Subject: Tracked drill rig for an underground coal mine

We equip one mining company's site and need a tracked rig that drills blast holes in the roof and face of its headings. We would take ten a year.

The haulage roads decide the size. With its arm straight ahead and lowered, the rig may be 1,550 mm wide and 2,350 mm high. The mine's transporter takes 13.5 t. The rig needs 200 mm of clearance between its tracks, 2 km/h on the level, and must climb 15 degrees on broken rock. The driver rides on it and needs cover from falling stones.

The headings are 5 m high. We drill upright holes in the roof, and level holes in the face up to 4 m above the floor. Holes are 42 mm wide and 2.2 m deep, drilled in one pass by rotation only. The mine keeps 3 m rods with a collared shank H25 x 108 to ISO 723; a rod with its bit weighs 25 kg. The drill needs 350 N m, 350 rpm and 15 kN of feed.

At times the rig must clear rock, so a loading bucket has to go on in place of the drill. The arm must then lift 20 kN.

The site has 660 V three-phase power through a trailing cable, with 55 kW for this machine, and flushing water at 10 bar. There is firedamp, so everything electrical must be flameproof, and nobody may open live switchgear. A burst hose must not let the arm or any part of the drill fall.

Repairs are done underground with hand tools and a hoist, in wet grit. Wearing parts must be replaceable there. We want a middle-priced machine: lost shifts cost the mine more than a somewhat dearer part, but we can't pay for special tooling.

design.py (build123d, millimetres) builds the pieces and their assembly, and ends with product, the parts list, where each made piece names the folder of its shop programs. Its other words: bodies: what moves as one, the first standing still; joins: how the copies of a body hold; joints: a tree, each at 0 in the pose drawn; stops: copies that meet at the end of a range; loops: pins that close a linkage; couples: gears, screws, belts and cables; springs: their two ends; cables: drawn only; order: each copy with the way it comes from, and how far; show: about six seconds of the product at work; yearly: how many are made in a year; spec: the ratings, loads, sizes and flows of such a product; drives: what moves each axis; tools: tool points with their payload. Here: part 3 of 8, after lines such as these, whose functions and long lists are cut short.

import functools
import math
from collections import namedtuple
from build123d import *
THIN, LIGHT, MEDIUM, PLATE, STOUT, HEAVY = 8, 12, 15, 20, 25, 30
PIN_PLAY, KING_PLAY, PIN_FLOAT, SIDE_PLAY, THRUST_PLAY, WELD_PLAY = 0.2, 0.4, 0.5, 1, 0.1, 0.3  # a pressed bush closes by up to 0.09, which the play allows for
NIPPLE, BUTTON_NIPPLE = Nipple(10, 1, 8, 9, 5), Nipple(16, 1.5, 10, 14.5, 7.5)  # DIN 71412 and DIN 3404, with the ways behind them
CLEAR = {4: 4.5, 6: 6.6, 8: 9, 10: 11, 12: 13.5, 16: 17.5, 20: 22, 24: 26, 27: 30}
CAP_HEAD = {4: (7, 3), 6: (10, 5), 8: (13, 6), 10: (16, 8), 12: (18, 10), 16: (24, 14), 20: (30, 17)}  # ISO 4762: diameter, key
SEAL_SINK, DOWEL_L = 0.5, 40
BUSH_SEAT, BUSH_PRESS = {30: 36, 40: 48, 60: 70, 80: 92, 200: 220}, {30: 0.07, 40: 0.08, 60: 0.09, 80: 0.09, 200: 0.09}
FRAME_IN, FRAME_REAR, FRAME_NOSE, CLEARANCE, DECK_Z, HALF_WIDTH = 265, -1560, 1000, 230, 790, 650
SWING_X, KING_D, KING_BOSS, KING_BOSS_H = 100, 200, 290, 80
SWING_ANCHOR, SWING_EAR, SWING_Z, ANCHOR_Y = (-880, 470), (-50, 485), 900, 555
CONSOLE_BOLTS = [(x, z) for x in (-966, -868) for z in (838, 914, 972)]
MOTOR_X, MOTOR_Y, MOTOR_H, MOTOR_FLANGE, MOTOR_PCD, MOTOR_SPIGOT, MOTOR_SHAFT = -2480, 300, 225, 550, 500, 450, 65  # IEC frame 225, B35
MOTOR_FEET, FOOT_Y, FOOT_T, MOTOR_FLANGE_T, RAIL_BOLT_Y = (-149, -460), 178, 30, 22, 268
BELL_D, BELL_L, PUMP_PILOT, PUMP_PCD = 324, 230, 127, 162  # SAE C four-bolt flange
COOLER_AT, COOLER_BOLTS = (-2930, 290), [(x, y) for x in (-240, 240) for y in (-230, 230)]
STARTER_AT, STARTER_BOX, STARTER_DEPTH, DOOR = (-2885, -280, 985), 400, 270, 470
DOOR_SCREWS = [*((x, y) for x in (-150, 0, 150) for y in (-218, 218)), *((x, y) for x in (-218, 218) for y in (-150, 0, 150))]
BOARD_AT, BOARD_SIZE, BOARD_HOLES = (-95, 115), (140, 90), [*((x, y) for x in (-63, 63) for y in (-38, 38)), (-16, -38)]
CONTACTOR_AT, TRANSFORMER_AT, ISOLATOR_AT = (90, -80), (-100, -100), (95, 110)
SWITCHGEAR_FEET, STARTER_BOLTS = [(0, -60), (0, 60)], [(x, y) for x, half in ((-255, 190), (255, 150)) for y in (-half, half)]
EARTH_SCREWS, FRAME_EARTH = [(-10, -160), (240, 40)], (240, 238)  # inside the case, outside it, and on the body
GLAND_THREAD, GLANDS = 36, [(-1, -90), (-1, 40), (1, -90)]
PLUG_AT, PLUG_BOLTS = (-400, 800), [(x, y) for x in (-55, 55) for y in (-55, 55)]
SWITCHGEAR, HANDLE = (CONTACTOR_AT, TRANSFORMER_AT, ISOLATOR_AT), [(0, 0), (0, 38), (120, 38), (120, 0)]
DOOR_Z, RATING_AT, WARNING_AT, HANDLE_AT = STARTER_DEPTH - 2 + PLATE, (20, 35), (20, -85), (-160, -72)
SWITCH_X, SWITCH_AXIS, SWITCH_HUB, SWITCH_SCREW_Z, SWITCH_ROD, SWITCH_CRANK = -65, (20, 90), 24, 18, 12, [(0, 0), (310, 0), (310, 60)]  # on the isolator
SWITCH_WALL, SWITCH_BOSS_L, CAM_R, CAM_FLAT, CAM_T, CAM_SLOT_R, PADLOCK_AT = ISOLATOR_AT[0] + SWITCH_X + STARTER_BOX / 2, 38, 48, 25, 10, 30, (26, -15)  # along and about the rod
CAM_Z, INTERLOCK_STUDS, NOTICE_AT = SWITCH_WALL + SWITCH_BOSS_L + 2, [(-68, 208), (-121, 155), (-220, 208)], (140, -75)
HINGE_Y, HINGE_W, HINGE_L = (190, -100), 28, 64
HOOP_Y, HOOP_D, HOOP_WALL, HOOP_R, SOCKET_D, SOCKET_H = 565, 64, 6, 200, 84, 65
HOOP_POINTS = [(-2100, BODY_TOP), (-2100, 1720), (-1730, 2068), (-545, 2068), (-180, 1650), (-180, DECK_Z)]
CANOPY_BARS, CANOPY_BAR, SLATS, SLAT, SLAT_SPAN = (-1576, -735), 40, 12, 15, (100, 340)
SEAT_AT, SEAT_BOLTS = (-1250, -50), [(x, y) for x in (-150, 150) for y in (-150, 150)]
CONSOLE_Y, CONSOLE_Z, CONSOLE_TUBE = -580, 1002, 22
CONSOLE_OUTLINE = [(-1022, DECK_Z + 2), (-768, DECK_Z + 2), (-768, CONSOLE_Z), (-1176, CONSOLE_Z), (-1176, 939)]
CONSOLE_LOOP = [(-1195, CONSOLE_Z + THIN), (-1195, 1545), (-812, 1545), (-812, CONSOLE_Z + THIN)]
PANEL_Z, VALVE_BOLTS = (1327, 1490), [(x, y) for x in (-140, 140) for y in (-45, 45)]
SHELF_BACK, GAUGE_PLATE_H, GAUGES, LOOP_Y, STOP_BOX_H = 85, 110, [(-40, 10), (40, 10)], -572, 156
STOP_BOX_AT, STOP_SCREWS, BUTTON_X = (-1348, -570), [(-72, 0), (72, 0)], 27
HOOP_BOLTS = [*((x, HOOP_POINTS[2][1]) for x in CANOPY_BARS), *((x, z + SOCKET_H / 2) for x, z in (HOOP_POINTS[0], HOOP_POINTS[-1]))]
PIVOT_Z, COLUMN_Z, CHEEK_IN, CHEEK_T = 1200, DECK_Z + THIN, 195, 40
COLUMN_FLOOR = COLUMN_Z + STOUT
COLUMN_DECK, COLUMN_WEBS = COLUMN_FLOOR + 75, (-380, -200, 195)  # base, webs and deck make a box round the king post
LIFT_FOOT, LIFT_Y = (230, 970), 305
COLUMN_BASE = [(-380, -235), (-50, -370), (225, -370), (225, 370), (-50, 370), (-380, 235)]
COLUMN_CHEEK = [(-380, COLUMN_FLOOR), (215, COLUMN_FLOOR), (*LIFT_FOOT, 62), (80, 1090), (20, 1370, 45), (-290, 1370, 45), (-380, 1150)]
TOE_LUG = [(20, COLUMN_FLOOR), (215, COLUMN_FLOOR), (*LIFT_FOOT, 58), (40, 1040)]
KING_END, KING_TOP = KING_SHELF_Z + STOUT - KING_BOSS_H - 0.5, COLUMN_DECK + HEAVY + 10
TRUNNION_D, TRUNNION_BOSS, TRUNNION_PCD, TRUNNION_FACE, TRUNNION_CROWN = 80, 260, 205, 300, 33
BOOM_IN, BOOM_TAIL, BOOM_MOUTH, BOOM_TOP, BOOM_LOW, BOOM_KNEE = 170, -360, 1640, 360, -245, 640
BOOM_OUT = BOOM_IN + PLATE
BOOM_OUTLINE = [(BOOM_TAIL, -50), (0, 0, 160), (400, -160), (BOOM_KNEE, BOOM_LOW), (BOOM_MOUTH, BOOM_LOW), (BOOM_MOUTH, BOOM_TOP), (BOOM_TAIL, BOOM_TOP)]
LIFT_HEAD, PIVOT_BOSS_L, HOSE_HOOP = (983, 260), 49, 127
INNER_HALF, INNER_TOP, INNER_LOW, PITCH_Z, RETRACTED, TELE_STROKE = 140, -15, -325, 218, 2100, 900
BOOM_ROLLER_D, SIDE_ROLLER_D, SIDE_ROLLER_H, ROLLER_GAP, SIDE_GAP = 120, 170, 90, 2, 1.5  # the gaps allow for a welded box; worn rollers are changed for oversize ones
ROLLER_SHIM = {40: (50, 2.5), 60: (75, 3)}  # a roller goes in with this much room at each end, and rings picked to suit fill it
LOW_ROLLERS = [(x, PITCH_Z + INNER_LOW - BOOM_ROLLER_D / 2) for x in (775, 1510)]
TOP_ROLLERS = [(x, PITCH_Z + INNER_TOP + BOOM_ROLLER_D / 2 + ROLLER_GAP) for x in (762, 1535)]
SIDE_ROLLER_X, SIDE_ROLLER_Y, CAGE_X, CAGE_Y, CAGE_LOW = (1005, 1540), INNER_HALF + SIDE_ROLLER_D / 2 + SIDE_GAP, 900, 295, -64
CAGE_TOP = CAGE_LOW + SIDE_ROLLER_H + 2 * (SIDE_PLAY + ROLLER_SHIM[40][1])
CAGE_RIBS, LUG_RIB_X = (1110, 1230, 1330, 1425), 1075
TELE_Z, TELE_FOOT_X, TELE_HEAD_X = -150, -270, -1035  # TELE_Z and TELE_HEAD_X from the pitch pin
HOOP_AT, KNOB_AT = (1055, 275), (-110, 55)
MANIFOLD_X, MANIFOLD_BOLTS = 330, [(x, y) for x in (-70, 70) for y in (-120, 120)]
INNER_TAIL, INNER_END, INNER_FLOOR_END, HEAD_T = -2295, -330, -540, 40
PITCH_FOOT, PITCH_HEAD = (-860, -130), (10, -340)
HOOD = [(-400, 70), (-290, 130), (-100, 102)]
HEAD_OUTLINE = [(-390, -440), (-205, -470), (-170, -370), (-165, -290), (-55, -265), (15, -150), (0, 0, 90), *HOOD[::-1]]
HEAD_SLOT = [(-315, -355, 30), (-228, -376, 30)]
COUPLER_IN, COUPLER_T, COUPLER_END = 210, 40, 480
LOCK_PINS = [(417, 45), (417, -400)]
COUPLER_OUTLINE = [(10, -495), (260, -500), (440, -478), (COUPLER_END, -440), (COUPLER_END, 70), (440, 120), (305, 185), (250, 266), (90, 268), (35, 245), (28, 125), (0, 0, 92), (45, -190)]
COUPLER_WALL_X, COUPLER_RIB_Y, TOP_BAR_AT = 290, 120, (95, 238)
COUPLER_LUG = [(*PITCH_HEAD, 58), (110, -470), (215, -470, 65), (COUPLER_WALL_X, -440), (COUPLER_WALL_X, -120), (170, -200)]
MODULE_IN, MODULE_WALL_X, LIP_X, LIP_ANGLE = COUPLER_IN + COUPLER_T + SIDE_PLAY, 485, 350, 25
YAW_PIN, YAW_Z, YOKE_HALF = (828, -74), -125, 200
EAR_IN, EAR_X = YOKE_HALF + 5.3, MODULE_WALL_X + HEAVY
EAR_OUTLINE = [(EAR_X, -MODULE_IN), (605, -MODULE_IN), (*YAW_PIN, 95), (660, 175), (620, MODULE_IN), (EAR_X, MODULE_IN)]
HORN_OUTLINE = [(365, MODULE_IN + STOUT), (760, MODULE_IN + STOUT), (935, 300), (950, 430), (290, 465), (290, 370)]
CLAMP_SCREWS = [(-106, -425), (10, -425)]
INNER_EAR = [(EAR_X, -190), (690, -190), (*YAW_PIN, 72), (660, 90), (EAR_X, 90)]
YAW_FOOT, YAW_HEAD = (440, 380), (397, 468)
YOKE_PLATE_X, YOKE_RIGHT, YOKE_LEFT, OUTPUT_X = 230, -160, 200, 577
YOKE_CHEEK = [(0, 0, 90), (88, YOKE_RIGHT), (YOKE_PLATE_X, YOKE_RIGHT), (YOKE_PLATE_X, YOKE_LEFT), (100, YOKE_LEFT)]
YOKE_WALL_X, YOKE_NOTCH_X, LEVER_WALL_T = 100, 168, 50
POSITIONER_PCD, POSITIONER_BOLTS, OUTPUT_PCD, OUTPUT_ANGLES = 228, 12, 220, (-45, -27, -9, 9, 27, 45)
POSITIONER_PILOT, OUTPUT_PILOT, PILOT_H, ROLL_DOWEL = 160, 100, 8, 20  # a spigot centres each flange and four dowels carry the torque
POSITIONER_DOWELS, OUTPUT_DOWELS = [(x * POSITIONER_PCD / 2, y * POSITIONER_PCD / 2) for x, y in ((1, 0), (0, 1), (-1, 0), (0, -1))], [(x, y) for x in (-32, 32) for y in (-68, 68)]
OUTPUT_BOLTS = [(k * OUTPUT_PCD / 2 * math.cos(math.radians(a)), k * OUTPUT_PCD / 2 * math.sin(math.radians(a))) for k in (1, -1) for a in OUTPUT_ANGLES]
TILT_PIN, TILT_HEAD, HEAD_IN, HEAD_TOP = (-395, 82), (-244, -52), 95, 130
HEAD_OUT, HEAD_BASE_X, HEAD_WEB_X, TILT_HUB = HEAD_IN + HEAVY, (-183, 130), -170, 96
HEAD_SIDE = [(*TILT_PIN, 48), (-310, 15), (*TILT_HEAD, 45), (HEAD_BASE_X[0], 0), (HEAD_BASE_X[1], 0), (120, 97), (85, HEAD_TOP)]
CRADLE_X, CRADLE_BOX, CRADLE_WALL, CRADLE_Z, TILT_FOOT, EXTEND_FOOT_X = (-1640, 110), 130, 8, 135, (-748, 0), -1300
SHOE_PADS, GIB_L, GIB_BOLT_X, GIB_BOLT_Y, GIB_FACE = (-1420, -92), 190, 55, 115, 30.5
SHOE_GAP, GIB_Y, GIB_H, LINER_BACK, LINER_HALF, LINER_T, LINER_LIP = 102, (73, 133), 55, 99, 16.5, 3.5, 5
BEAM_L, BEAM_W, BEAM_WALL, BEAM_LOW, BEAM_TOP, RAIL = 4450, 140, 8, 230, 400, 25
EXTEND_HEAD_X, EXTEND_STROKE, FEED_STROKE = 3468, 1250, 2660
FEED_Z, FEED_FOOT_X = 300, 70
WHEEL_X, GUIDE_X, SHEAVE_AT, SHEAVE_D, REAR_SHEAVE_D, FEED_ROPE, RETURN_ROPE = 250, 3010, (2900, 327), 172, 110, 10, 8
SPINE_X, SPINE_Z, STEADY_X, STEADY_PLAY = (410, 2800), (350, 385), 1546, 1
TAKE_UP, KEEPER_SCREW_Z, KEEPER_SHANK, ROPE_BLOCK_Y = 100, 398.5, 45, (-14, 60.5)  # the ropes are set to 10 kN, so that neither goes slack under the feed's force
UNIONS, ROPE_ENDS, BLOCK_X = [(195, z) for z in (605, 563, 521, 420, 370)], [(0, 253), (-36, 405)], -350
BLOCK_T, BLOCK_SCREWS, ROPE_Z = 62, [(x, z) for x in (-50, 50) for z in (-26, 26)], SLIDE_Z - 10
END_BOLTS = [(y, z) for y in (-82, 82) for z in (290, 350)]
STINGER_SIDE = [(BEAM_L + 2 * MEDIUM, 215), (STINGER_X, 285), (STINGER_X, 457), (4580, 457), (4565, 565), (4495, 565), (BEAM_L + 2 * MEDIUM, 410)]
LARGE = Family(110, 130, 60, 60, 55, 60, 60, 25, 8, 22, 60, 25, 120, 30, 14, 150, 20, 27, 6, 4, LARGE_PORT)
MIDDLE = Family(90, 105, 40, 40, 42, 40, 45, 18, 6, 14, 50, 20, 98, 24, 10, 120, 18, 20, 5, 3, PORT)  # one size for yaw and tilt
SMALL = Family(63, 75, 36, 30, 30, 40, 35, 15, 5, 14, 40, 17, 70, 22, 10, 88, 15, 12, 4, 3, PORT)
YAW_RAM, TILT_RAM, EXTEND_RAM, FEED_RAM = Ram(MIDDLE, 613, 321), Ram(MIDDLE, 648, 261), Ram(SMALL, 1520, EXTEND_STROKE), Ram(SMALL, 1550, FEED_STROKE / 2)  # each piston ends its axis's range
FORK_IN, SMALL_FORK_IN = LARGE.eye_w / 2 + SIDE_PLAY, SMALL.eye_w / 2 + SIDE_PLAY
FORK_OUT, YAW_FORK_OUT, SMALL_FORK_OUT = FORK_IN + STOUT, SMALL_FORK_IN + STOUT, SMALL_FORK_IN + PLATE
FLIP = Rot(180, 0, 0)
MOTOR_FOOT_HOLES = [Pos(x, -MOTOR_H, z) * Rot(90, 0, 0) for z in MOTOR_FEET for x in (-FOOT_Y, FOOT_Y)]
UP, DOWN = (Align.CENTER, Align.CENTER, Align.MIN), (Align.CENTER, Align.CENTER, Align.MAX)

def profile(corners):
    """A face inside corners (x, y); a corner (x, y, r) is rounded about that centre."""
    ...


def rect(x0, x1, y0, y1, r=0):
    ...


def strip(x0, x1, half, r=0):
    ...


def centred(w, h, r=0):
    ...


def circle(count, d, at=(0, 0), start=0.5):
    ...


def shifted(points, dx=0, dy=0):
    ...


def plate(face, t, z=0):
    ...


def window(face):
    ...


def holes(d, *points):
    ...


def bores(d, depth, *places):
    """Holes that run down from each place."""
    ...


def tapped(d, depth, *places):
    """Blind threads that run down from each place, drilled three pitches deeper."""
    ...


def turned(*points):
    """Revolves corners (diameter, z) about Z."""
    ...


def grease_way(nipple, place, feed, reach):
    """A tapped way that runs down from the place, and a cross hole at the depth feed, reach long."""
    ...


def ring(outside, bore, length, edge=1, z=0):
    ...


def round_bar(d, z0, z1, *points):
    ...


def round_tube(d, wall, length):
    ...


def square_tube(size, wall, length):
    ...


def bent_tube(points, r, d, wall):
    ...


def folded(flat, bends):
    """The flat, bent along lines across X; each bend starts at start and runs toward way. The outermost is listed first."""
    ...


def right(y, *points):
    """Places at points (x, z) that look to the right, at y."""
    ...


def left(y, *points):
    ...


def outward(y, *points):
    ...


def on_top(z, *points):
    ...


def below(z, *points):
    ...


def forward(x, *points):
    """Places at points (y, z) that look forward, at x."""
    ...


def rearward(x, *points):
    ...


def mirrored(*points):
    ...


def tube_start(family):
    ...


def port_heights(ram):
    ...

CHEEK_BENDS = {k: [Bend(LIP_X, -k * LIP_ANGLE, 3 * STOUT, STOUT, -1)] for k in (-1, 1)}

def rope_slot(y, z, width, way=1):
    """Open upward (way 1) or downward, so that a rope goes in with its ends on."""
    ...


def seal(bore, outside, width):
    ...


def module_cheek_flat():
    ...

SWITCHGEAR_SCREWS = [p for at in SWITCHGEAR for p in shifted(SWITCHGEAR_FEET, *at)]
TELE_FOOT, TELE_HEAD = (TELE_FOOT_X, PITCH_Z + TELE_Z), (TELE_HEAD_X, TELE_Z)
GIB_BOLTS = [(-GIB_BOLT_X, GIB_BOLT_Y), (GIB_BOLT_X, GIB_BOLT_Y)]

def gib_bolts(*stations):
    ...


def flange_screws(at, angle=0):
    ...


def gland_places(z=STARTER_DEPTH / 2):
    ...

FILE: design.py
def make_pump_motor():
    with BuildPart() as piece:
        turned((MOTOR_SHAFT + 0.2, 0), (420, 0), (420, 5), (MOTOR_SPIGOT - 0.05, 5), (MOTOR_SPIGOT - 0.05, 0), (MOTOR_FLANGE, 0), (MOTOR_FLANGE, -MOTOR_FLANGE_T), (390, -MOTOR_FLANGE_T), (390, -660), (440, -660), (440, -790), (380, -830), (0, -830), (0, -640), (260.4, -640), (260.4, -60), (MOTOR_SHAFT + 0.2, -60))
        for k in range(-1, 14):
            plate(Rot(0, 0, 15 * k) * strip(190, 220, 4), 560, -640)
        for z in MOTOR_FEET:
            plate(rect(-215, 215, -MOTOR_H, FOOT_T - MOTOR_H), 80, z - 40)
            plate(rect(-130, 130, -MOTOR_H, -140), 80, z - 40)
        plate(rect(-350, -190, -80, 100, 15), 200, -405)
        bores(19, MOTOR_FLANGE_T, *on_top(0, *circle(8, MOTOR_PCD)))
        bores(19, FOOT_T, *MOTOR_FOOT_HOLES)
    return piece.part


def make_motor_rotor():
    with BuildPart() as piece:
        turned((0, -639.8), (260, -639.8), (260, -60.2), (MOTOR_SHAFT + 0.03, -60.2), (MOTOR_SHAFT + 0.03, 140), (0, 140))
        plate(strip(25, 36.5, 9), 110, 25)
    return piece.part


def make_motor_rail():
    with BuildPart() as piece:
        Box(80, 2 * RAIL_BOLT_Y + 32, PLATE, align=UP)
        holes(CLEAR[16], *mirrored((0, FOOT_Y), (0, RAIL_BOLT_Y)))
    return piece.part


def make_bell_flange():
    with BuildPart() as piece:
        round_tube(MOTOR_FLANGE, (MOTOR_FLANGE - 280) / 2, PLATE)
        holes(CLEAR[16], *circle(8, MOTOR_PCD))
    return piece.part


def make_spigot_ring():
    with BuildPart() as piece:
        round_tube(MOTOR_FLANGE, (MOTOR_FLANGE - MOTOR_SPIGOT - WELD_PLAY) / 2, THIN)
        holes(CLEAR[16], *circle(8, MOTOR_PCD))
    return piece.part


def make_bell_tube():
    with BuildPart() as piece:
        round_tube(BELL_D, THIN, BELL_L - 2 * PLATE - THIN)
    return piece.part


def make_pump_plate():
    with BuildPart() as piece:
        round_bar(BELL_D + 16, 0, PLATE)
        holes(PUMP_PILOT, (0, 0))
        holes(12, *circle(4, PUMP_PCD))
    return piece.part


def make_coupling():
    with BuildPart() as piece:
        turned((MOTOR_SHAFT, 50), (135, 50), (135, 115), (160, 115), (160, 165), (110, 165), (110, 205), (32, 205), (32, 140), (MOTOR_SHAFT, 140))  # two hubs and a spider as one
        extrude(Pos(0, 0, 50) * strip(25, 36.6, 9.02), 90, dir=(0, 0, 1), mode=Mode.SUBTRACT)
        extrude(Pos(0, 0, 205) * strip(10, 19.1, 5.02), 64, dir=(0, 0, -1), mode=Mode.SUBTRACT)
    return piece.part


def make_pump():
    with BuildPart() as piece:
        round_bar(PUMP_PILOT - 0.05, -12, 0)
        plate(centred(150, 150, 18), 18)
        round_bar(125, 18, 80)
        for z in (80, 190, 300):
            plate(centred(130, 190, 45), 90, z)
        round_bar(120, 80, 400)
        bores(32.1, 300, Pos(0, 0, -12) * FLIP)
        holes(CLEAR[12], *circle(4, PUMP_PCD))
    return piece.part


def make_pump_shaft():
    with BuildPart() as piece:
        round_bar(32.03, -75, 287.8)
        plate(strip(10, 19, 5), 45, -72)
    return piece.part


def make_oil_cooler():
    with BuildPart() as piece:
        plate(centred(520, 500, 10), 95, -95)
        round_bar(400, -160, -95)
        round_bar(110, -215, -160)
        for x in range(-180, 181, 30):
            extrude(Pos(x, 0) * centred(14, 380), 8, dir=(0, 0, -1), mode=Mode.SUBTRACT)
        bores(12, 30, *on_top(0, *COOLER_BOLTS))
    return piece.part


# Starter
def make_starter_back():
    with BuildPart() as piece:
        plate(centred(560, STARTER_BOX + 30, 15), PLATE)
        holes(CLEAR[16], *STARTER_BOLTS)
        tapped(6, 12, *on_top(PLATE, *SWITCHGEAR_SCREWS))
        tapped(4, 10, *on_top(PLATE, *shifted(BOARD_HOLES, *BOARD_AT)))
        tapped(8, 10, *on_top(PLATE, *EARTH_SCREWS))
    return piece.part


def make_starter_case():
    with BuildPart() as piece:
        square_tube(STARTER_BOX, 10, STARTER_DEPTH - 2)
        bores(GLAND_THREAD, 11, *gland_places())
        bores(SWITCH_ROD + 0.2, 11, *rearward(-STARTER_BOX / 2, (ISOLATOR_AT[1] + SWITCH_AXIS[0], SWITCH_AXIS[1])))
    return piece.part


def make_starter_flange():
    with BuildPart() as piece:
        plate(centred(DOOR, DOOR, 20), PLATE)
        window(centred(STARTER_BOX - 20, STARTER_BOX - 20, 10))
        holes(12, *DOOR_SCREWS)
    return piece.part


def make_starter_door():
    with BuildPart() as piece:
        plate(centred(DOOR, DOOR, 20), MEDIUM)
        holes(CLEAR[12], *DOOR_SCREWS)
    return piece.part


def make_interlock_plate():
    with BuildPart() as piece:
        plate(profile([(-350, 115), (-120, 115), (-20, 190), (-20, 240), (-288, 240), (-350, 195)]), 6)
        holes(30, (-218, 150), (-150, 218))  # over two of the door's screws
        for x, y in INTERLOCK_STUDS:
            window(Pos(x - 15, y) * centred(46, 16, 7))
    return piece.part


def make_interlock_bar():
    with BuildPart() as piece:
        plate(rect(-CAM_R - 10, DOOR_Z + MEDIUM - SWITCH_AXIS[1], CAM_FLAT + 2, CAM_R + 19), CAM_T)
        holes(2 * CAM_R + 2, (0, 0))  # the cam lies in this notch and traps the door, unless the isolator is off
    return piece.part


def make_interlock_cam():
    with BuildPart() as piece:
        round_bar(2 * CAM_R, 0, CAM_T)
        window(rect(-CAM_R, CAM_R, CAM_FLAT, 2 * CAM_R))
        with BuildSketch():
            SlotArc(Edge.make_circle(CAM_SLOT_R, start_angle=180, end_angle=270), CAP_HEAD[8][0] + 0.2)  # a screw's head in it stops the handle at off and on
        extrude(amount=CAM_T, mode=Mode.SUBTRACT)
        holes(SWITCH_ROD + 0.2, (0, 0))
        holes(10.5, PADLOCK_AT)  # lines up with the boss's hole at off
    return piece.part


def make_switch_boss():
    with BuildPart() as piece:
        turned((SWITCH_ROD + 0.2, 0), (40, 0), (40, SWITCH_BOSS_L - LIGHT), (84, SWITCH_BOSS_L - LIGHT), (84, SWITCH_BOSS_L), (SWITCH_ROD + 0.2, SWITCH_BOSS_L))  # with the wall, a flame path of 48
        holes(8, (0, -CAM_SLOT_R))
        holes(10.5, PADLOCK_AT)
    return piece.part


def make_interlock_stud():
    with BuildPart() as piece:
        turned((0, -12), (26, -12), (30, -10), (30, -6), (14, -6), (14, 0), (0, 0))
    return piece.part


def make_hinge_lug():
    with BuildPart() as piece:
        plate(profile([(0, 0, HINGE_W / 2), (HINGE_W / 2 - HINGE_L, HINGE_W / 2), (HINGE_W / 2 - HINGE_L, -HINGE_W / 2)]), LIGHT)
        holes(CLEAR[12], (0, 0))
    return piece.part


def make_rating_plate():
    with BuildPart() as piece:
        plate(centred(110, 115, 6), 5)
    return piece.part


def make_warning_plate():
    with BuildPart() as piece:
        plate(centred(112, 62, 6), 5)
    return piece.part


def make_earth_lug():
    with BuildPart() as piece:
        plate(profile([(0, 0, 8), (-20, -5), (-20, 5)]), 2)
        plate(rect(-34, -18, -5, 5), 9)
        holes(8.4, (0, 0))
    return piece.part


def make_door_handle():
    with BuildPart() as piece:
        with BuildLine() as path:
            FilletPolyline(*HANDLE, radius=15)
        with BuildSketch(Plane(origin=path.line @ 0, z_dir=path.line % 0)):
            Circle(5)
        sweep()
    return piece.part


def make_cable_gland():
    with BuildPart() as piece:
        turned((28, -10), (GLAND_THREAD, -10), (GLAND_THREAD, 0), (62, 0), (62, 16), (52, 16), (52, 55), (28, 55))
    return piece.part


def make_contactor():
    with BuildPart() as piece:
        plate(centred(150, 140, 6), 6)
        plate(centred(140, 96, 8), 170, 6)
        with Locations(*[(x, 0, 176) for x in (-40, 0, 40)]):
            Box(22, 70, 12, align=UP)
        holes(CLEAR[6], *SWITCHGEAR_FEET)
    return piece.part


def make_control_supply():
    with BuildPart() as piece:
        plate(centred(130, 140, 6), 6)
        plate(centred(120, 96, 8), 120, 6)
        with Locations(*[(x, 0, 126) for x in (-40, 0, 40)]):
            Box(22, 70, 12, align=UP)
        holes(CLEAR[6], *SWITCHGEAR_FEET)
    return piece.part


def make_isolator():
    with BuildPart() as piece:
        plate(centred(140, 140, 6), 6)
        plate(centred(130, 96, 8), 130, 6)
        with Locations(*[(x, 0, 136) for x in (-40, 0, 40)]):
            Box(22, 70, 12, align=UP)
        holes(CLEAR[6], *SWITCHGEAR_FEET)
        bores(SWITCH_HUB + 0.1, 15, *rearward(SWITCH_X, SWITCH_AXIS))
    return piece.part


def make_isolator_hub():
    with BuildPart() as piece:
        round_bar(SWITCH_HUB, -14.9, 30)
        bores(SWITCH_ROD + 0.1, 28, Pos(0, 0, 30))
        bores(6, SWITCH_HUB / 2, *forward(SWITCH_HUB / 2, (0, SWITCH_SCREW_Z)))
    return piece.part


def make_isolator_handle():
    with BuildPart() as piece:
        with BuildLine() as path:
            FilletPolyline(*SWITCH_CRANK, radius=20)
        with BuildSketch(Plane(origin=path.line @ 0, z_dir=path.line % 0)):
            Circle(SWITCH_ROD / 2)
        sweep()  # behind the interlock plate
        holes(CLEAR[6], (SWITCH_SCREW_Z - 2, 0))  # takes the hub's screw
    return piece.part


def make_control_board():
    with BuildPart() as piece:
        plate(centred(*BOARD_SIZE), 1.6)
        holes(4.3, *BOARD_HOLES)
    return piece.part


def make_board_post():
    with BuildPart() as piece:
        plate(profile(circle(6, 8, start=0)), 15)
        round_bar(4, -8, 0)
        bores(4, 10, Pos(0, 0, 15))
    return piece.part


def make_supply_socket():
    with BuildPart() as piece:
        plate(centred(140, 140, 14), 14)
        round_bar(110, 14, 150)
        plate(rect(-14, 14, 40, 82), 40, 70)  # the lock that traps the door's key and bars the plug without it; the door's padlock is bought with it and isn't drawn
        bores(GLAND_THREAD, 12, FLIP)
        holes(32, (0, 0))
        holes(CLEAR[12], *PLUG_BOLTS)
    return piece.part


def make_supply_plug():
    with BuildPart() as piece:
        turned((32, 150), (128, 150), (128, 215), (108, 222), (108, 380), (118, 380), (118, 420), (70, 450), (46, 450), (46, 400), (32, 400))
    return piece.part


# Driver's place
def make_canopy_hoop():
    with BuildPart() as piece:
        bent_tube(HOOP_POINTS, HOOP_R, HOOP_D, HOOP_WALL)
        holes(CLEAR[12], *HOOP_BOLTS)
    return piece.part


def make_canopy_bar():
    with BuildPart() as piece:
        Box(CANOPY_BAR, CANOPY_BAR, 2 * HOOP_Y - HOOP_D, align=UP)
        tapped(12, 42, Pos(0, 0, 2 * HOOP_Y - HOOP_D), FLIP)
    return piece.part


def make_canopy_roof():
    with BuildPart() as piece:
        plate(strip(-1650, -625, HOOP_Y - HOOP_D / 2), THIN)
    return piece.part


def make_guard_bar():
    with BuildPart() as piece:
        Box(20, 20, 2 * HOOP_Y - HOOP_D, align=UP)
    return piece.part


def make_guard_slat():
    with BuildPart() as piece:
        round_bar(SLAT, 0, SLAT_SPAN[1] - SLAT_SPAN[0] - 20)
    return piece.part


def make_console_bracket():
    with BuildPart() as piece:
        plate(profile(CONSOLE_OUTLINE), THIN)
        holes(CLEAR[12], *CONSOLE_BOLTS)
    return piece.part


def make_console_top():
    with BuildPart() as piece:
        plate(rect(-1225, -792, CONSOLE_Y - THIN, -330, 12), THIN)
        holes(150, (-1090, -440))  # for the hoses
        window(rect(-815, -780, -530, -405, 8))  # clears the right swing cylinder's load valve
    return piece.part


def make_console_loop():
    with BuildPart() as piece:
        bent_tube(CONSOLE_LOOP, 50, CONSOLE_TUBE, 3)
    return piece.part


def make_console_panel():
    with BuildPart() as piece:
        plate(centred(CONSOLE_LOOP[2][0] - CONSOLE_LOOP[0][0] - CONSOLE_TUBE, PANEL_Z[1] - PANEL_Z[0]), 5)
        holes(CLEAR[10], *VALVE_BOLTS)
    return piece.part


def make_hose_shield():
    with BuildPart() as piece:
        plate(rect(CONSOLE_LOOP[0][0] + CONSOLE_TUBE / 2, -1105, 1155, PANEL_Z[0]), 5)
    return piece.part


def make_boom_valve_bank():
    with BuildPart() as piece:
        plate(centred(320, 120, 6), 95)
        for x in range(-110, 111, 44):
            plate(Pos(x, 0) * centred(36, 150, 4), 60, 25)
            add(Solid.make_cylinder(5, 110, Plane((x, 70, 60), z_dir=(0, 1, 0.5))))
            add(Pos(x, 168, 109) * Solid.make_sphere(15))
        bores(10, 22, *below(0, *VALVE_BOLTS))
    return piece.part


def make_drill_valve_bank():
    with BuildPart() as piece:
        plate(centred(320, 120, 6), 150)
        for x in range(-110, 111, 44):
            plate(Pos(x, 0) * centred(36, 140, 4), 110, 25)
            add(Solid.make_cylinder(5, 190, Plane((x, 45, 140), z_dir=(0, 0.5, 1))))
            add(Pos(x, 130, 310) * Solid.make_sphere(15))
        bores(10, 22, *below(0, *VALVE_BOLTS))
    return piece.part


def make_pressure_gauge():
    with BuildPart() as piece:
        turned((0, -24), (12, -24), (12, 0), (66, 0), (66, 28), (58, 28), (58, 25), (0, 25))
    return piece.part


def make_seat():
    with BuildPart() as piece:
        plate(centred(350, 350, 20), 8)
        plate(centred(240, 240, 30), 110, 8)
        plate(centred(270, 440, 50), 70, 118)
        plate(rect(-135, -85, -200, 200, 24), 110, 188)
        holes(CLEAR[12], *SEAT_BOLTS)
    return piece.part


def make_stop_station():
    with BuildPart() as piece:
        plate(centred(170, 90, 8), 8)
        plate(centred(116, 90, 8), STOP_BOX_H - 8, 8)
        holes(CLEAR[10], *STOP_SCREWS)
    return piece.part


def make_stop_button():
    with BuildPart() as piece:
        turned((0, 0), (28, 0), (28, 12), (42, 14), (42, 24), (30, 30), (0, 30))
    return piece.part


def make_start_button():
    with BuildPart() as piece:
        turned((0, 0), (30, 0), (30, 10), (22, 10), (22, 13), (0, 13))
    return piece.part


# Column
def make_column_base():
    with BuildPart() as piece:
        plate(profile(COLUMN_BASE), STOUT)
        holes(KING_D, (0, 0))
    return piece.part


def make_column_deck():
    with BuildPart() as piece:
        plate(strip(COLUMN_WEBS[1], COLUMN_WEBS[2] + PLATE, CHEEK_IN), HEAVY)
        holes(KING_D, (0, 0))
    return piece.part


def make_king_post():
    with BuildPart() as piece:
        round_bar(KING_D - KING_PLAY, KING_END, KING_TOP)
        tapped(20, 40, *below(KING_END, *circle(4, 130)))
        grease_way(BUTTON_NIPPLE, Pos(0, 0, KING_TOP) * Rot(0, 0, 90), KING_TOP - DECK_Z + 25, KING_D / 2)  # to the upper bush and the thrust ring
        grease_way(BUTTON_NIPPLE, Pos(0, 0, KING_END) * FLIP * Rot(0, 0, 90), KING_BOSS_H / 2, KING_D / 2)
    return piece.part


def make_king_keeper():
    with BuildPart() as piece:
        round_bar(260, 0, PLATE)
        holes(CLEAR[20], *circle(4, 130))
        holes(60, (0, 0))
    return piece.part


def make_thrust_ring():
    with BuildPart() as piece:
        round_tube(460, (460 - KING_BOSS - 1) / 2, THIN)
    return piece.part


def make_column_cheek():
    with BuildPart() as piece:
        plate(profile(COLUMN_CHEEK), CHEEK_T)
        holes(TRUNNION_D, (-SWING_X, PIVOT_Z))
        holes(LARGE.pin, LIFT_FOOT)
    return piece.part


def make_column_web():
    with BuildPart() as piece:
        plate(rect(-CHEEK_IN, CHEEK_IN, COLUMN_FLOOR, COLUMN_DECK), PLATE)
    return piece.part

def make_trunnion_boss():
    with BuildPart() as piece:
        ring(TRUNNION_BOSS, TRUNNION_D, TRUNNION_FACE - CHEEK_IN - CHEEK_T)
        tapped(16, 32, *on_top(TRUNNION_FACE - CHEEK_IN - CHEEK_T, *circle(8, TRUNNION_PCD)))
    return piece.part


def make_toe_boss():
    with BuildPart() as piece:
        ring(116, LARGE.pin, LIFT_Y - FORK_IN - CHEEK_IN - CHEEK_T)
    return piece.part


def make_toe_lug():
    with BuildPart() as piece:
        plate(profile(TOE_LUG), STOUT)
        holes(LARGE.pin, LIFT_FOOT)
        holes(10, *flange_screws(LIFT_FOOT))
    return piece.part


def make_swing_ear():
    with BuildPart() as piece:
        plate(profile([(-190, CHEEK_IN + CHEEK_T), (15, CHEEK_IN + CHEEK_T), (*SWING_EAR, 58)]), STOUT)
        holes(LARGE.pin, SWING_EAR)
        holes(10, *flange_screws(SWING_EAR, 90))
    return piece.part


def trunnion_blank():
    shank, end = TRUNNION_D - PIN_PLAY, TRUNNION_FACE - BOOM_IN + 24
    with BuildPart() as blank:
        turned((0, -TRUNNION_CROWN), (110, -TRUNNION_CROWN), (120, -STOUT), (TRUNNION_BOSS - 4, -STOUT), (TRUNNION_BOSS, 2 - STOUT), (TRUNNION_BOSS, 0), (shank, 0), (shank, end - 3), (shank - 3, end), (0, end))
    return blank.part


def make_trunnion():
    with BuildPart() as piece:
        add(trunnion_blank())
        holes(CLEAR[16], *circle(8, TRUNNION_PCD))
        grease_way(BUTTON_NIPPLE, *below(-TRUNNION_CROWN, (0, 0)), TRUNNION_CROWN + TRUNNION_FACE - CHEEK_IN + PIVOT_BOSS_L / 2, TRUNNION_D / 2)
    return piece.part


# Outer boom
def make_boom_side():
    with BuildPart() as piece:
        plate(profile(BOOM_OUTLINE), PLATE)
        holes(200 + WELD_PLAY, (0, 0))
        holes(LARGE.pin, *LOW_ROLLERS, *TOP_ROLLERS)
        holes(90, TELE_FOOT)
        for x in SIDE_ROLLER_X:
            window(rect(x - SIDE_ROLLER_D / 2, x + SIDE_ROLLER_D / 2, CAGE_LOW, CAGE_TOP, 6))
    return piece.part


def make_boom_top():
    with BuildPart() as piece:
        plate(strip(BOOM_TAIL, BOOM_MOUTH, BOOM_IN), MEDIUM)
        holes(12, *shifted(MANIFOLD_BOLTS, MANIFOLD_X))
        holes(90, (MANIFOLD_X - 200, 0))
    return piece.part


def make_boom_bottom():
    with BuildPart() as piece:
        plate(strip(BOOM_KNEE, BOOM_MOUTH, BOOM_IN), MEDIUM)
    return piece.part


def make_boom_belly():
    with BuildPart() as piece:
        plate(strip(0, 400, BOOM_IN), MEDIUM)
    return piece.part


def make_boom_tail():
    with BuildPart() as piece:
        plate(rect(-BOOM_IN, BOOM_IN, -50, BOOM_TOP - MEDIUM), HEAVY)
    return piece.part


def make_tail_fork():
    z = PITCH_Z + TELE_Z
    with BuildPart() as piece:
        plate(profile([(BOOM_TAIL + HEAVY, z - 90), (TELE_FOOT_X, z, 55), (BOOM_TAIL + HEAVY, z + 90)]), STOUT)
        holes(LARGE.pin, (TELE_FOOT_X, z))
    return piece.part


def make_pivot_boss():
    with BuildPart() as piece:
        ring(200, BUSH_SEAT[TRUNNION_D], PIVOT_BOSS_L)
    return piece.part


def make_lift_boss():
    with BuildPart() as piece:
        ring(116, LARGE.pin, LIFT_Y - FORK_IN - BOOM_OUT)
    return piece.part


def make_lift_lug():
    with BuildPart() as piece:
        plate(profile([(*LIFT_HEAD, 58), (LUG_RIB_X, 190), (LUG_RIB_X, BOOM_TOP - MEDIUM), (950, BOOM_TOP - MEDIUM)]), STOUT)
        holes(LARGE.pin, LIFT_HEAD)
        holes(10, *flange_screws(LIFT_HEAD))
    return piece.part


def make_lug_rib():
    with BuildPart() as piece:
        plate(profile([(BOOM_OUT, CAGE_TOP + MEDIUM), (CAGE_Y, CAGE_TOP + MEDIUM), (LIFT_Y + FORK_OUT, 190), (LIFT_Y + FORK_OUT, BOOM_TOP - MEDIUM), (BOOM_OUT, BOOM_TOP - MEDIUM)]), PLATE)
    return piece.part


def make_lug_cap():
    with BuildPart() as piece:
        plate(rect(990, LUG_RIB_X + PLATE, BOOM_OUT, LIFT_Y + FORK_OUT), MEDIUM)
    return piece.part


def make_cage_shelf():
    with BuildPart() as piece:
        plate(rect(CAGE_X, BOOM_MOUTH, BOOM_OUT, CAGE_Y), MEDIUM)
        holes(40, *[(x, SIDE_ROLLER_Y) for x in SIDE_ROLLER_X])
    return piece.part


def make_cage_end():
    with BuildPart() as piece:
        plate(profile([(BOOM_OUT, -215), (CAGE_Y, -155), (CAGE_Y, CAGE_TOP + MEDIUM), (BOOM_OUT, CAGE_TOP + MEDIUM)]), MEDIUM)
    return piece.part


def make_cage_web():
    with BuildPart() as piece:
        plate(rect(BOOM_OUT, CAGE_Y, CAGE_LOW, CAGE_TOP), LIGHT)
    return piece.part


def make_upper_cage_rib():
    with BuildPart() as piece:
        plate(profile([(BOOM_OUT, CAGE_TOP + MEDIUM), (CAGE_Y, CAGE_TOP + MEDIUM), (CAGE_Y, 80), (BOOM_OUT + 25, 330), (BOOM_OUT, 330)]), LIGHT)
    return piece.part


def make_lower_cage_rib():
    with BuildPart() as piece:
        plate(profile([(BOOM_OUT, -225), (BOOM_OUT + 30, -225), (CAGE_Y, -150), (CAGE_Y, CAGE_LOW - MEDIUM), (BOOM_OUT, CAGE_LOW - MEDIUM)]), LIGHT)
    return piece.part


def make_mouth_plate():
    half = [(CAGE_Y - 70, BOOM_LOW + 70, 70), (CAGE_Y, CAGE_TOP + MEDIUM), (BOOM_OUT + 25, 330), (BOOM_OUT, BOOM_TOP)]
    with BuildPart() as piece:
        plate(profile([*half, *((-p[0], *p[1:]) for p in half[::-1])]), PLATE)
        window(rect(-INNER_HALF - 5, INNER_HALF + 5, PITCH_Z + INNER_LOW - 5, PITCH_Z + INNER_TOP + 5, 5))
    return piece.part


def make_hose_hoop():
    with BuildPart() as piece:
        round_tube(HOSE_HOOP, 6, 40)
    return piece.part


def make_boom_roller():
    half, seat_d = BOOM_IN - ROLLER_SHIM[60][1] - SIDE_PLAY, BUSH_SEAT[60]
    end = [(66, half - 60), (seat_d, half - 60), (seat_d, half), (BOOM_ROLLER_D - 4, half), (BOOM_ROLLER_D, half - 2)]
    with BuildPart() as piece:
        turned(*end, *((d, -z) for d, z in end[::-1]))
    return piece.part


def make_side_roller():
    with BuildPart() as piece:
        ring(SIDE_ROLLER_D, BUSH_SEAT[40], SIDE_ROLLER_H, 1.5)
    return piece.part


def make_roller_shim_40():
    return seal(40, *ROLLER_SHIM[40])


def make_roller_shim_60():
    return seal(60, *ROLLER_SHIM[60])


def make_boom_manifold():
    with BuildPart() as piece:
        plate(centred(180, 280, 8), 20)
        plate(centred(100, 200, 6), 55, 20)
        plate(rect(-170, -50, -200, -150, 6), 60, 15)
        plate(rect(-125, -86, -160, -90), 35, 5)
        add(Solid.make_cylinder(62, 30, Plane((KNOB_AT[0], -200, KNOB_AT[1]), z_dir=(0, -1, 0))))
        holes(CLEAR[12], *MANIFOLD_BOLTS)
    return piece.part


def make_diverter_knob():
    with BuildPart() as piece:
        turned((0, 0), (14, 0), (14, 14), (34, 20), (34, 36), (22, 44), (0, 44))
    return piece.part


# Inner boom
def make_inner_side():
    with BuildPart() as piece:
        plate(rect(INNER_TAIL, INNER_END, INNER_LOW, INNER_TOP), PLATE)
        holes(90, PITCH_FOOT, TELE_HEAD)
    return piece.part


def make_inner_top():
    with BuildPart() as piece:
        plate(strip(INNER_TAIL, INNER_END, INNER_HALF - PLATE), PLATE)
    return piece.part


def make_inner_floor():
    with BuildPart() as piece:
        plate(strip(INNER_TAIL, INNER_FLOOR_END, INNER_HALF - PLATE), PLATE)
    return piece.part


def make_cylinder_fork():
    low, top = INNER_LOW + PLATE, INNER_TOP - PLATE
    with BuildPart() as piece:
        plate(profile([(-1000, low), (-900, low), (*PITCH_FOOT, 55), (-900, top), (-1000, top), (TELE_HEAD_X, TELE_Z, 55)]), STOUT)
        holes(LARGE.pin, PITCH_FOOT, TELE_HEAD)
    return piece.part


def make_head_plate():
    with BuildPart() as piece:
        plate(profile(HEAD_OUTLINE), HEAD_T)
        window(profile(HEAD_SLOT))
        holes(BUSH_SEAT[80], (0, 0))
    return piece.part


def make_head_boss():
    with BuildPart() as piece:
        ring(160, BUSH_SEAT[80], COUPLER_IN - SIDE_PLAY - INNER_HALF - HEAD_T)
    return piece.part


def make_rear_hood():
    with BuildPart() as piece:
        plate(strip(0, math.dist(*HOOD[:2]), INNER_HALF + HEAD_T), MEDIUM)
    return piece.part


def make_top_hood():
    with BuildPart() as piece:
        plate(strip(0, math.dist(*HOOD[1:]), INNER_HALF + HEAD_T), MEDIUM)
    return piece.part


def make_chin_plate():
    with BuildPart() as piece:
        plate(strip(0, math.dist(*HEAD_OUTLINE[:2]), INNER_HALF + HEAD_T), MEDIUM)
    return piece.part


# Coupler, module base and yoke
def make_coupler_side():
    with BuildPart() as piece:
        plate(profile(COUPLER_OUTLINE), COUPLER_T)
        holes(120, (140, 163), (187, -392))
        window(rect(112, 268, -110, 42, 35))
        holes(80, (0, 0))
        holes(LARGE.pin, *LOCK_PINS)
    return piece.part


def make_coupler_boss():
    with BuildPart() as piece:
        ring(150, 80, STOUT)
    return piece.part


def make_coupler_wall():
    with BuildPart() as piece:
        plate(rect(-COUPLER_IN, COUPLER_IN, -440, 150), COUPLER_T)
        window(rect(-110, 110, -90, 70, 40))
    return piece.part


def make_coupler_lug():
    with BuildPart() as piece:
        plate(profile(COUPLER_LUG), STOUT)
        holes(LARGE.pin, PITCH_HEAD)
        holes(50, COUPLER_LUG[2][:2])
    return piece.part


def make_coupler_rib():
    with BuildPart() as piece:
        plate(profile([(130, -470), (215, -455, 55), (COUPLER_WALL_X, -430), (COUPLER_WALL_X, -250), (200, -300)]), STOUT)
    return piece.part


def make_coupler_bar():
    with BuildPart() as piece:
        Box(70, STOUT, 2 * COUPLER_IN, align=UP)
    return piece.part


def make_right_module_cheek():
    with BuildPart() as piece:
        add(folded(module_cheek_flat(), CHEEK_BENDS[-1]))
    return piece.part


def make_left_module_cheek():
    with BuildPart() as piece:
        add(folded(module_cheek_flat(), CHEEK_BENDS[1]))
    return piece.part


def make_lock_boss():
    with BuildPart() as piece:
        ring(130, LARGE.pin, STOUT)
    return piece.part


def make_module_wall():
    with BuildPart() as piece:
        plate(rect(-MODULE_IN, MODULE_IN, -480, 150), HEAVY)
        holes(24, *CLAMP_SCREWS)
        holes(160, (0, YAW_Z))
    return piece.part


def make_module_ear():
    with BuildPart() as piece:
        plate(profile(EAR_OUTLINE), HEAVY)
        holes(LARGE.pin, YAW_PIN)
    return piece.part


def make_inner_ear():
    with BuildPart() as piece:
        plate(profile(INNER_EAR), STOUT)
        holes(LARGE.pin, YAW_PIN)
    return piece.part


def make_ear_web():
    with BuildPart() as piece:
        plate(rect(EAR_X, INNER_EAR[1][0], YOKE_HALF - 2 * HEAVY - SIDE_PLAY, EAR_IN), PLATE)
    return piece.part


def make_ear_boss():
    with BuildPart() as piece:
        ring(130, LARGE.pin, PLATE)
        holes(10, *flange_screws((0, 0)))
    return piece.part


def make_module_horn():
    with BuildPart() as piece:
        plate(profile(HORN_OUTLINE), STOUT)
        window(Pos(YAW_FOOT) * centred(80, 76, 14))
    return piece.part


def make_yaw_fork():
    with BuildPart() as piece:
        plate(profile([(350, MODULE_IN + STOUT), (470, MODULE_IN + STOUT), (*YAW_FOOT, 42)]), STOUT)
        holes(MIDDLE.pin, YAW_FOOT)
    return piece.part


def make_yaw_washer():
    with BuildPart() as piece:
        round_tube(130, (130 - LARGE.pin - 1) / 2, 5)
    return piece.part


def make_yoke_plate():
    with BuildPart() as piece:
        plate(rect(YOKE_RIGHT - 15, YOKE_LEFT + 15, -YOKE_HALF - 4, YOKE_HALF + 4, 6), STOUT)
        holes(POSITIONER_PILOT, (0, 0))
        holes(CLEAR[16], *circle(POSITIONER_BOLTS, POSITIONER_PCD))
        holes(ROLL_DOWEL, *POSITIONER_DOWELS)
    return piece.part


def make_yoke_cheek():
    with BuildPart() as piece:
        plate(profile(YOKE_CHEEK), HEAVY)
        holes(BUSH_SEAT[60], (0, 0))
    return piece.part


def make_yoke_boss():
    with BuildPart() as piece:
        ring(130, BUSH_SEAT[60], HEAVY)
    return piece.part


def yoke_wall(t, notch_floor, notch_mouth):
    half = YOKE_HALF - HEAVY
    notch = [(YOKE_NOTCH_X, 105), (YOKE_NOTCH_X, notch_floor), (YOKE_WALL_X, notch_mouth)]
    with BuildPart() as piece:
        plate(profile([(YOKE_WALL_X, -half), (YOKE_PLATE_X, -half), (YOKE_PLATE_X, half), (YOKE_WALL_X, half), *notch]), t)
    return piece.part


def make_yoke_wall():
    return yoke_wall(PLATE, 20, -40)


def make_lever_wall():
    return yoke_wall(LEVER_WALL_T, 85, 55)  # it carries both yaw levers from cheek to cheek, and its notch ends above them


def make_yaw_lever():
    with BuildPart() as piece:
        plate(profile([(120, YOKE_LEFT), (YOKE_PLATE_X, YOKE_LEFT), (YOKE_PLATE_X, YOKE_LEFT + 15), (YOKE_PLATE_X + STOUT, YOKE_LEFT + 15), (305, 285), (*YAW_HEAD, 42), (215, 310)]), STOUT)
        holes(MIDDLE.pin, YAW_HEAD)
    return piece.part


def make_positioner():
    base = YOKE_PLATE_X + STOUT - OUTPUT_X
    with BuildPart() as piece:
        turned((0, base - 160), (100, base - 160), (100, base - PILOT_H), (POSITIONER_PILOT - 0.05, base - PILOT_H), (POSITIONER_PILOT - 0.05, base), (260, base), (260, base + 24), (200, base + 28), (200, -135), (250, -105), (250, -30.2), (150.2, -30.2), (150.2, -60), (100.2, -60), (100.2, base + 40), (0, base + 40))
        bores(16, 24, *below(base, *circle(POSITIONER_BOLTS, POSITIONER_PCD)))
        bores(ROLL_DOWEL, DOWEL_L / 2, *below(base, *POSITIONER_DOWELS))
    return piece.part


def make_positioner_shaft():
    base = YOKE_PLATE_X + STOUT - OUTPUT_X
    with BuildPart() as piece:
        turned((0, base + 40.2), (100, base + 40.2), (100, -59.8), (150, -59.8), (150, -30), (250, -30), (250, -4), (246, 0), (OUTPUT_PILOT - 0.05, 0), (OUTPUT_PILOT - 0.05, PILOT_H), (0, PILOT_H))
        bores(16, 28, *on_top(0, *OUTPUT_BOLTS))
        bores(ROLL_DOWEL, DOWEL_L / 2, *on_top(0, *OUTPUT_DOWELS))
    return piece.part


# Head and cradle
def make_head_base():
    with BuildPart() as piece:
        plate(strip(*HEAD_BASE_X, HEAD_IN), PLATE)
        holes(OUTPUT_PILOT, (0, 0))
        holes(CLEAR[16], *OUTPUT_BOLTS)
        holes(ROLL_DOWEL, *OUTPUT_DOWELS)
    return piece.part


def make_head_side():
    with BuildPart() as piece:
        plate(profile(HEAD_SIDE), HEAVY)
        holes(LARGE.pin, TILT_PIN)
        holes(MIDDLE.pin, TILT_HEAD)
    return piece.part


def make_head_top():
    with BuildPart() as piece:
        plate(strip(-295, -130, HEAD_IN), MEDIUM)
    return piece.part


def make_head_bridge():
    with BuildPart() as piece:
        plate(centred(HEAD_TOP - MEDIUM - PLATE, 2 * HEAD_IN), MEDIUM)  # one lies over the output, between its screws; one stands between base and top and closes the box
    return piece.part


def make_tilt_boss():
    with BuildPart() as piece:
        ring(64, MIDDLE.pin, CRADLE_BOX / 2 - SMALL_FORK_IN)
    return piece.part


def make_eye_boss():
    with BuildPart() as piece:
        ring(80, MIDDLE.pin, HEAD_IN - SMALL_FORK_IN)
    return piece.part


def make_tilt_hub():
    with BuildPart() as piece:
        ring(TILT_HUB, BUSH_SEAT[60], 2 * (HEAD_IN - SIDE_PLAY))  # its two bushes bear 21 MPa under the feed's weight
    return piece.part


def make_pin_boss():
    with BuildPart() as piece:
        ring(50, SMALL.pin, BEAM_W / 2 - SMALL_FORK_IN)
    return piece.part


def make_cradle_tube():
    with BuildPart() as piece:
        extrude(Plane.YZ.offset(CRADLE_X[0]) * (centred(CRADLE_BOX, CRADLE_BOX, 2 * CRADLE_WALL) - centred(CRADLE_BOX - 2 * CRADLE_WALL, CRADLE_BOX - 2 * CRADLE_WALL, CRADLE_WALL)), CRADLE_X[1] - CRADLE_X[0], dir=(1, 0, 0))
        bores(50 + WELD_PLAY, 10, *outward(CRADLE_BOX / 2 + 1, (EXTEND_FOOT_X, 0)))
        bores(36, 10, *right(-CRADLE_BOX / 2 - 1, *[(EXTEND_FOOT_X + tube_start(SMALL) + z, 0) for z in port_heights(EXTEND_RAM)]))
        bores(8, 10, *right(-CRADLE_BOX / 2 - 1, *shifted(BLOCK_SCREWS, BLOCK_X)))
    return piece.part


def make_cradle_steady():
    with BuildPart() as piece:
        plate(centred(CRADLE_BOX - 2 * CRADLE_WALL, CRADLE_BOX - 2 * CRADLE_WALL, CRADLE_WALL), LIGHT)
        holes(SMALL.collar + STEADY_PLAY, (0, 0))
        window(strip(-CRADLE_BOX, 0, 16))  # holds the cylinder's mouth, so that the long rod can't buckle
    return piece.part


def make_tilt_lug():
    with BuildPart() as piece:
        plate(profile([(0, 0, 62), (65, CRADLE_Z - CRADLE_BOX / 2), (-110, CRADLE_Z - CRADLE_BOX / 2)]), STOUT)
        holes(TILT_HUB + WELD_PLAY, (0, 0))
    return piece.part


def make_cradle_lug():
    with BuildPart() as piece:
        plate(profile([(*TILT_FOOT, 45), (-685, 160), (-850, 160)]), STOUT)
        holes(MIDDLE.pin, TILT_FOOT)
    return piece.part


def make_shoe_pad():
    with BuildPart() as piece:
        plate(strip(-GIB_L - 15, GIB_L + 15, 135, 8), LIGHT)
        holes(CLEAR[12], *gib_bolts(-SHOE_GAP, SHOE_GAP))
    return piece.part


def make_selector_block():
    with BuildPart() as piece:
        plate(centred(130, 80, 5), BLOCK_T)
        holes(CLEAR[8], *BLOCK_SCREWS)
    return piece.part


def make_gib():
    with BuildPart() as piece:
        extrude(Plane.YZ * rect(*GIB_Y, GIB_FACE - GIB_H, GIB_FACE), GIB_L / 2, both=True)
        extrude(Plane.YZ * strip(0, LINER_BACK, LINER_HALF), GIB_L, both=True, mode=Mode.SUBTRACT)
        holes(12, *GIB_BOLTS)
    return piece.part


def make_gib_liner():
    with BuildPart() as piece:
        extrude(Plane.YZ * strip(GIB_Y[0], LINER_BACK + LINER_LIP, LINER_HALF), GIB_L / 2 + LINER_LIP, both=True)
        window(rect(-GIB_L / 2 - THRUST_PLAY, GIB_L / 2 + THRUST_PLAY, LINER_BACK, GIB_Y[1]))  # its lips hook over the gib's ends and take the drag
        extrude(Plane.YZ * strip(0, LINER_BACK - LINER_T, LINER_HALF - LINER_T), GIB_L, both=True, mode=Mode.SUBTRACT)  # milled to suit the welded rails, and changed when worn
    return piece.part


# Feed
def make_beam():
    with BuildPart() as piece:
        extrude(Plane.YZ * (rect(-BEAM_W / 2, BEAM_W / 2, 0, BEAM_TOP - BEAM_LOW) - rect(BEAM_WALL - BEAM_W / 2, BEAM_W / 2 - BEAM_WALL, BEAM_WALL, BEAM_TOP)), BEAM_L, dir=(1, 0, 0))
        bores(50 + WELD_PLAY, 10, *outward(BEAM_W / 2 + 1, (FEED_FOOT_X, FEED_Z - BEAM_LOW)))
        bores(36, 10, *left(BEAM_W / 2 + 1, *[(FEED_FOOT_X + tube_start(SMALL) + z, FEED_Z - BEAM_LOW) for z in port_heights(FEED_RAM)]))
        bores(CLEAR[10], 10, *outward(BEAM_W / 2 + 1, (STEADY_X, FEED_Z - BEAM_LOW)))
    return piece.part


def make_rail():
    with BuildPart() as piece:
        with Locations((BEAM_L / 2, 0)):
            Box(BEAM_L, RAIL, RAIL)
    return piece.part


def make_beam_flange():
    with BuildPart() as piece:
        plate(rect(-100, 100, BEAM_LOW - 12, BEAM_TOP + 16, 10), MEDIUM)
        holes(12, *END_BOLTS)
        holes(CLEAR[16], ROPE_ENDS[0])
        window(rope_slot(*ROPE_ENDS[1], RETURN_ROPE + 1))
    return piece.part


def make_feed_steady():
    wall = BEAM_W / 2 - BEAM_WALL
    with BuildPart() as piece:
        plate(rect(SMALL_FORK_IN + THIN + 2, wall, -36, 36), PLATE)
        holes(SMALL.collar + STEADY_PLAY, (0, 0))
        bores(10, wall - SMALL.collar / 2 + 1, *forward(wall, (0, PLATE / 2)))  # holds the cylinder's mouth
    return piece.part


def make_rope_terminal():
    with BuildPart() as piece:
        turned((0, -40), (16, -40), (16, TAKE_UP + 80), (FEED_ROPE, TAKE_UP + 80), (FEED_ROPE, TAKE_UP + 15), (0, TAKE_UP + 15))
    return piece.part


def make_feed_rope_stop():
    with BuildPart() as piece:
        round_tube(18, (18 - FEED_ROPE) / 2, 40)
    return piece.part


def make_return_rope_stop():
    with BuildPart() as piece:
        round_tube(16, (16 - RETURN_ROPE) / 2, 32)
    return piece.part


def make_end_plate():
    with BuildPart() as piece:
        plate(rect(-105, 105, BEAM_LOW - 15, BEAM_TOP + 25, 14), STOUT)
        window(profile([(0, 372, 13), (*ROPE_ENDS[0], 18)]))
        holes(CLEAR[12], *END_BOLTS)
    return piece.part


def make_extension_lug():
    with BuildPart() as piece:
        plate(profile([(EXTEND_HEAD_X, CRADLE_Z, 40), (EXTEND_HEAD_X + 92, BEAM_LOW), (EXTEND_HEAD_X - 92, BEAM_LOW)]), PLATE)
        holes(SMALL.pin, (EXTEND_HEAD_X, CRADLE_Z))
    return piece.part


def make_hose_bulkhead():
    with BuildPart() as piece:
        plate(profile([(BEAM_W / 2, 285), (235, 300, 15), (235, 625, 15), (165, 625, 15), (150, 350), (BEAM_W / 2, 350)]), MEDIUM)
        holes(23, *UNIONS)
    return piece.part


def make_hose_union():
    with BuildPart() as piece:
        turned((14, -55), (30, -55), (30, -14), (36, -14), (36, 0), (22, 0), (22, MEDIUM + 40), (14, MEDIUM + 40))
    return piece.part


def make_nut_m22():
    with BuildPart() as piece:
        plate(profile(circle(6, 34.6, start=0)), 8)
        holes(22, (0, 0))
    return piece.part


def make_hose_clip():
    with BuildPart() as piece:
        plate(rect(0, 42, -42, 42, 5), 24)
        holes(25, (20, -17), (20, 17))
    return piece.part


def make_stinger_base():
    with BuildPart() as piece:
        plate(rect(-100, 100, BEAM_LOW - 15, BEAM_TOP + 25, 10), MEDIUM)
        holes(CLEAR[12], *END_BOLTS)
        holes(18, ROPE_ENDS[1])  # shuts in the return rope's stop
    return piece.part


def make_stinger_side():
    with BuildPart() as piece:
        plate(profile(STINGER_SIDE), MEDIUM)
    return piece.part


def make_stinger_plate():
    with BuildPart() as piece:
        round_bar(180, 0, MEDIUM)
        holes(16, (0, 0))
    return piece.part


def make_stinger_pad():
    with BuildPart() as piece:
        turned((0, -MEDIUM), (16, -MEDIUM), (16, 0), (180, 0), (180, 35), (160, 45), (0, 45))
    return piece.part
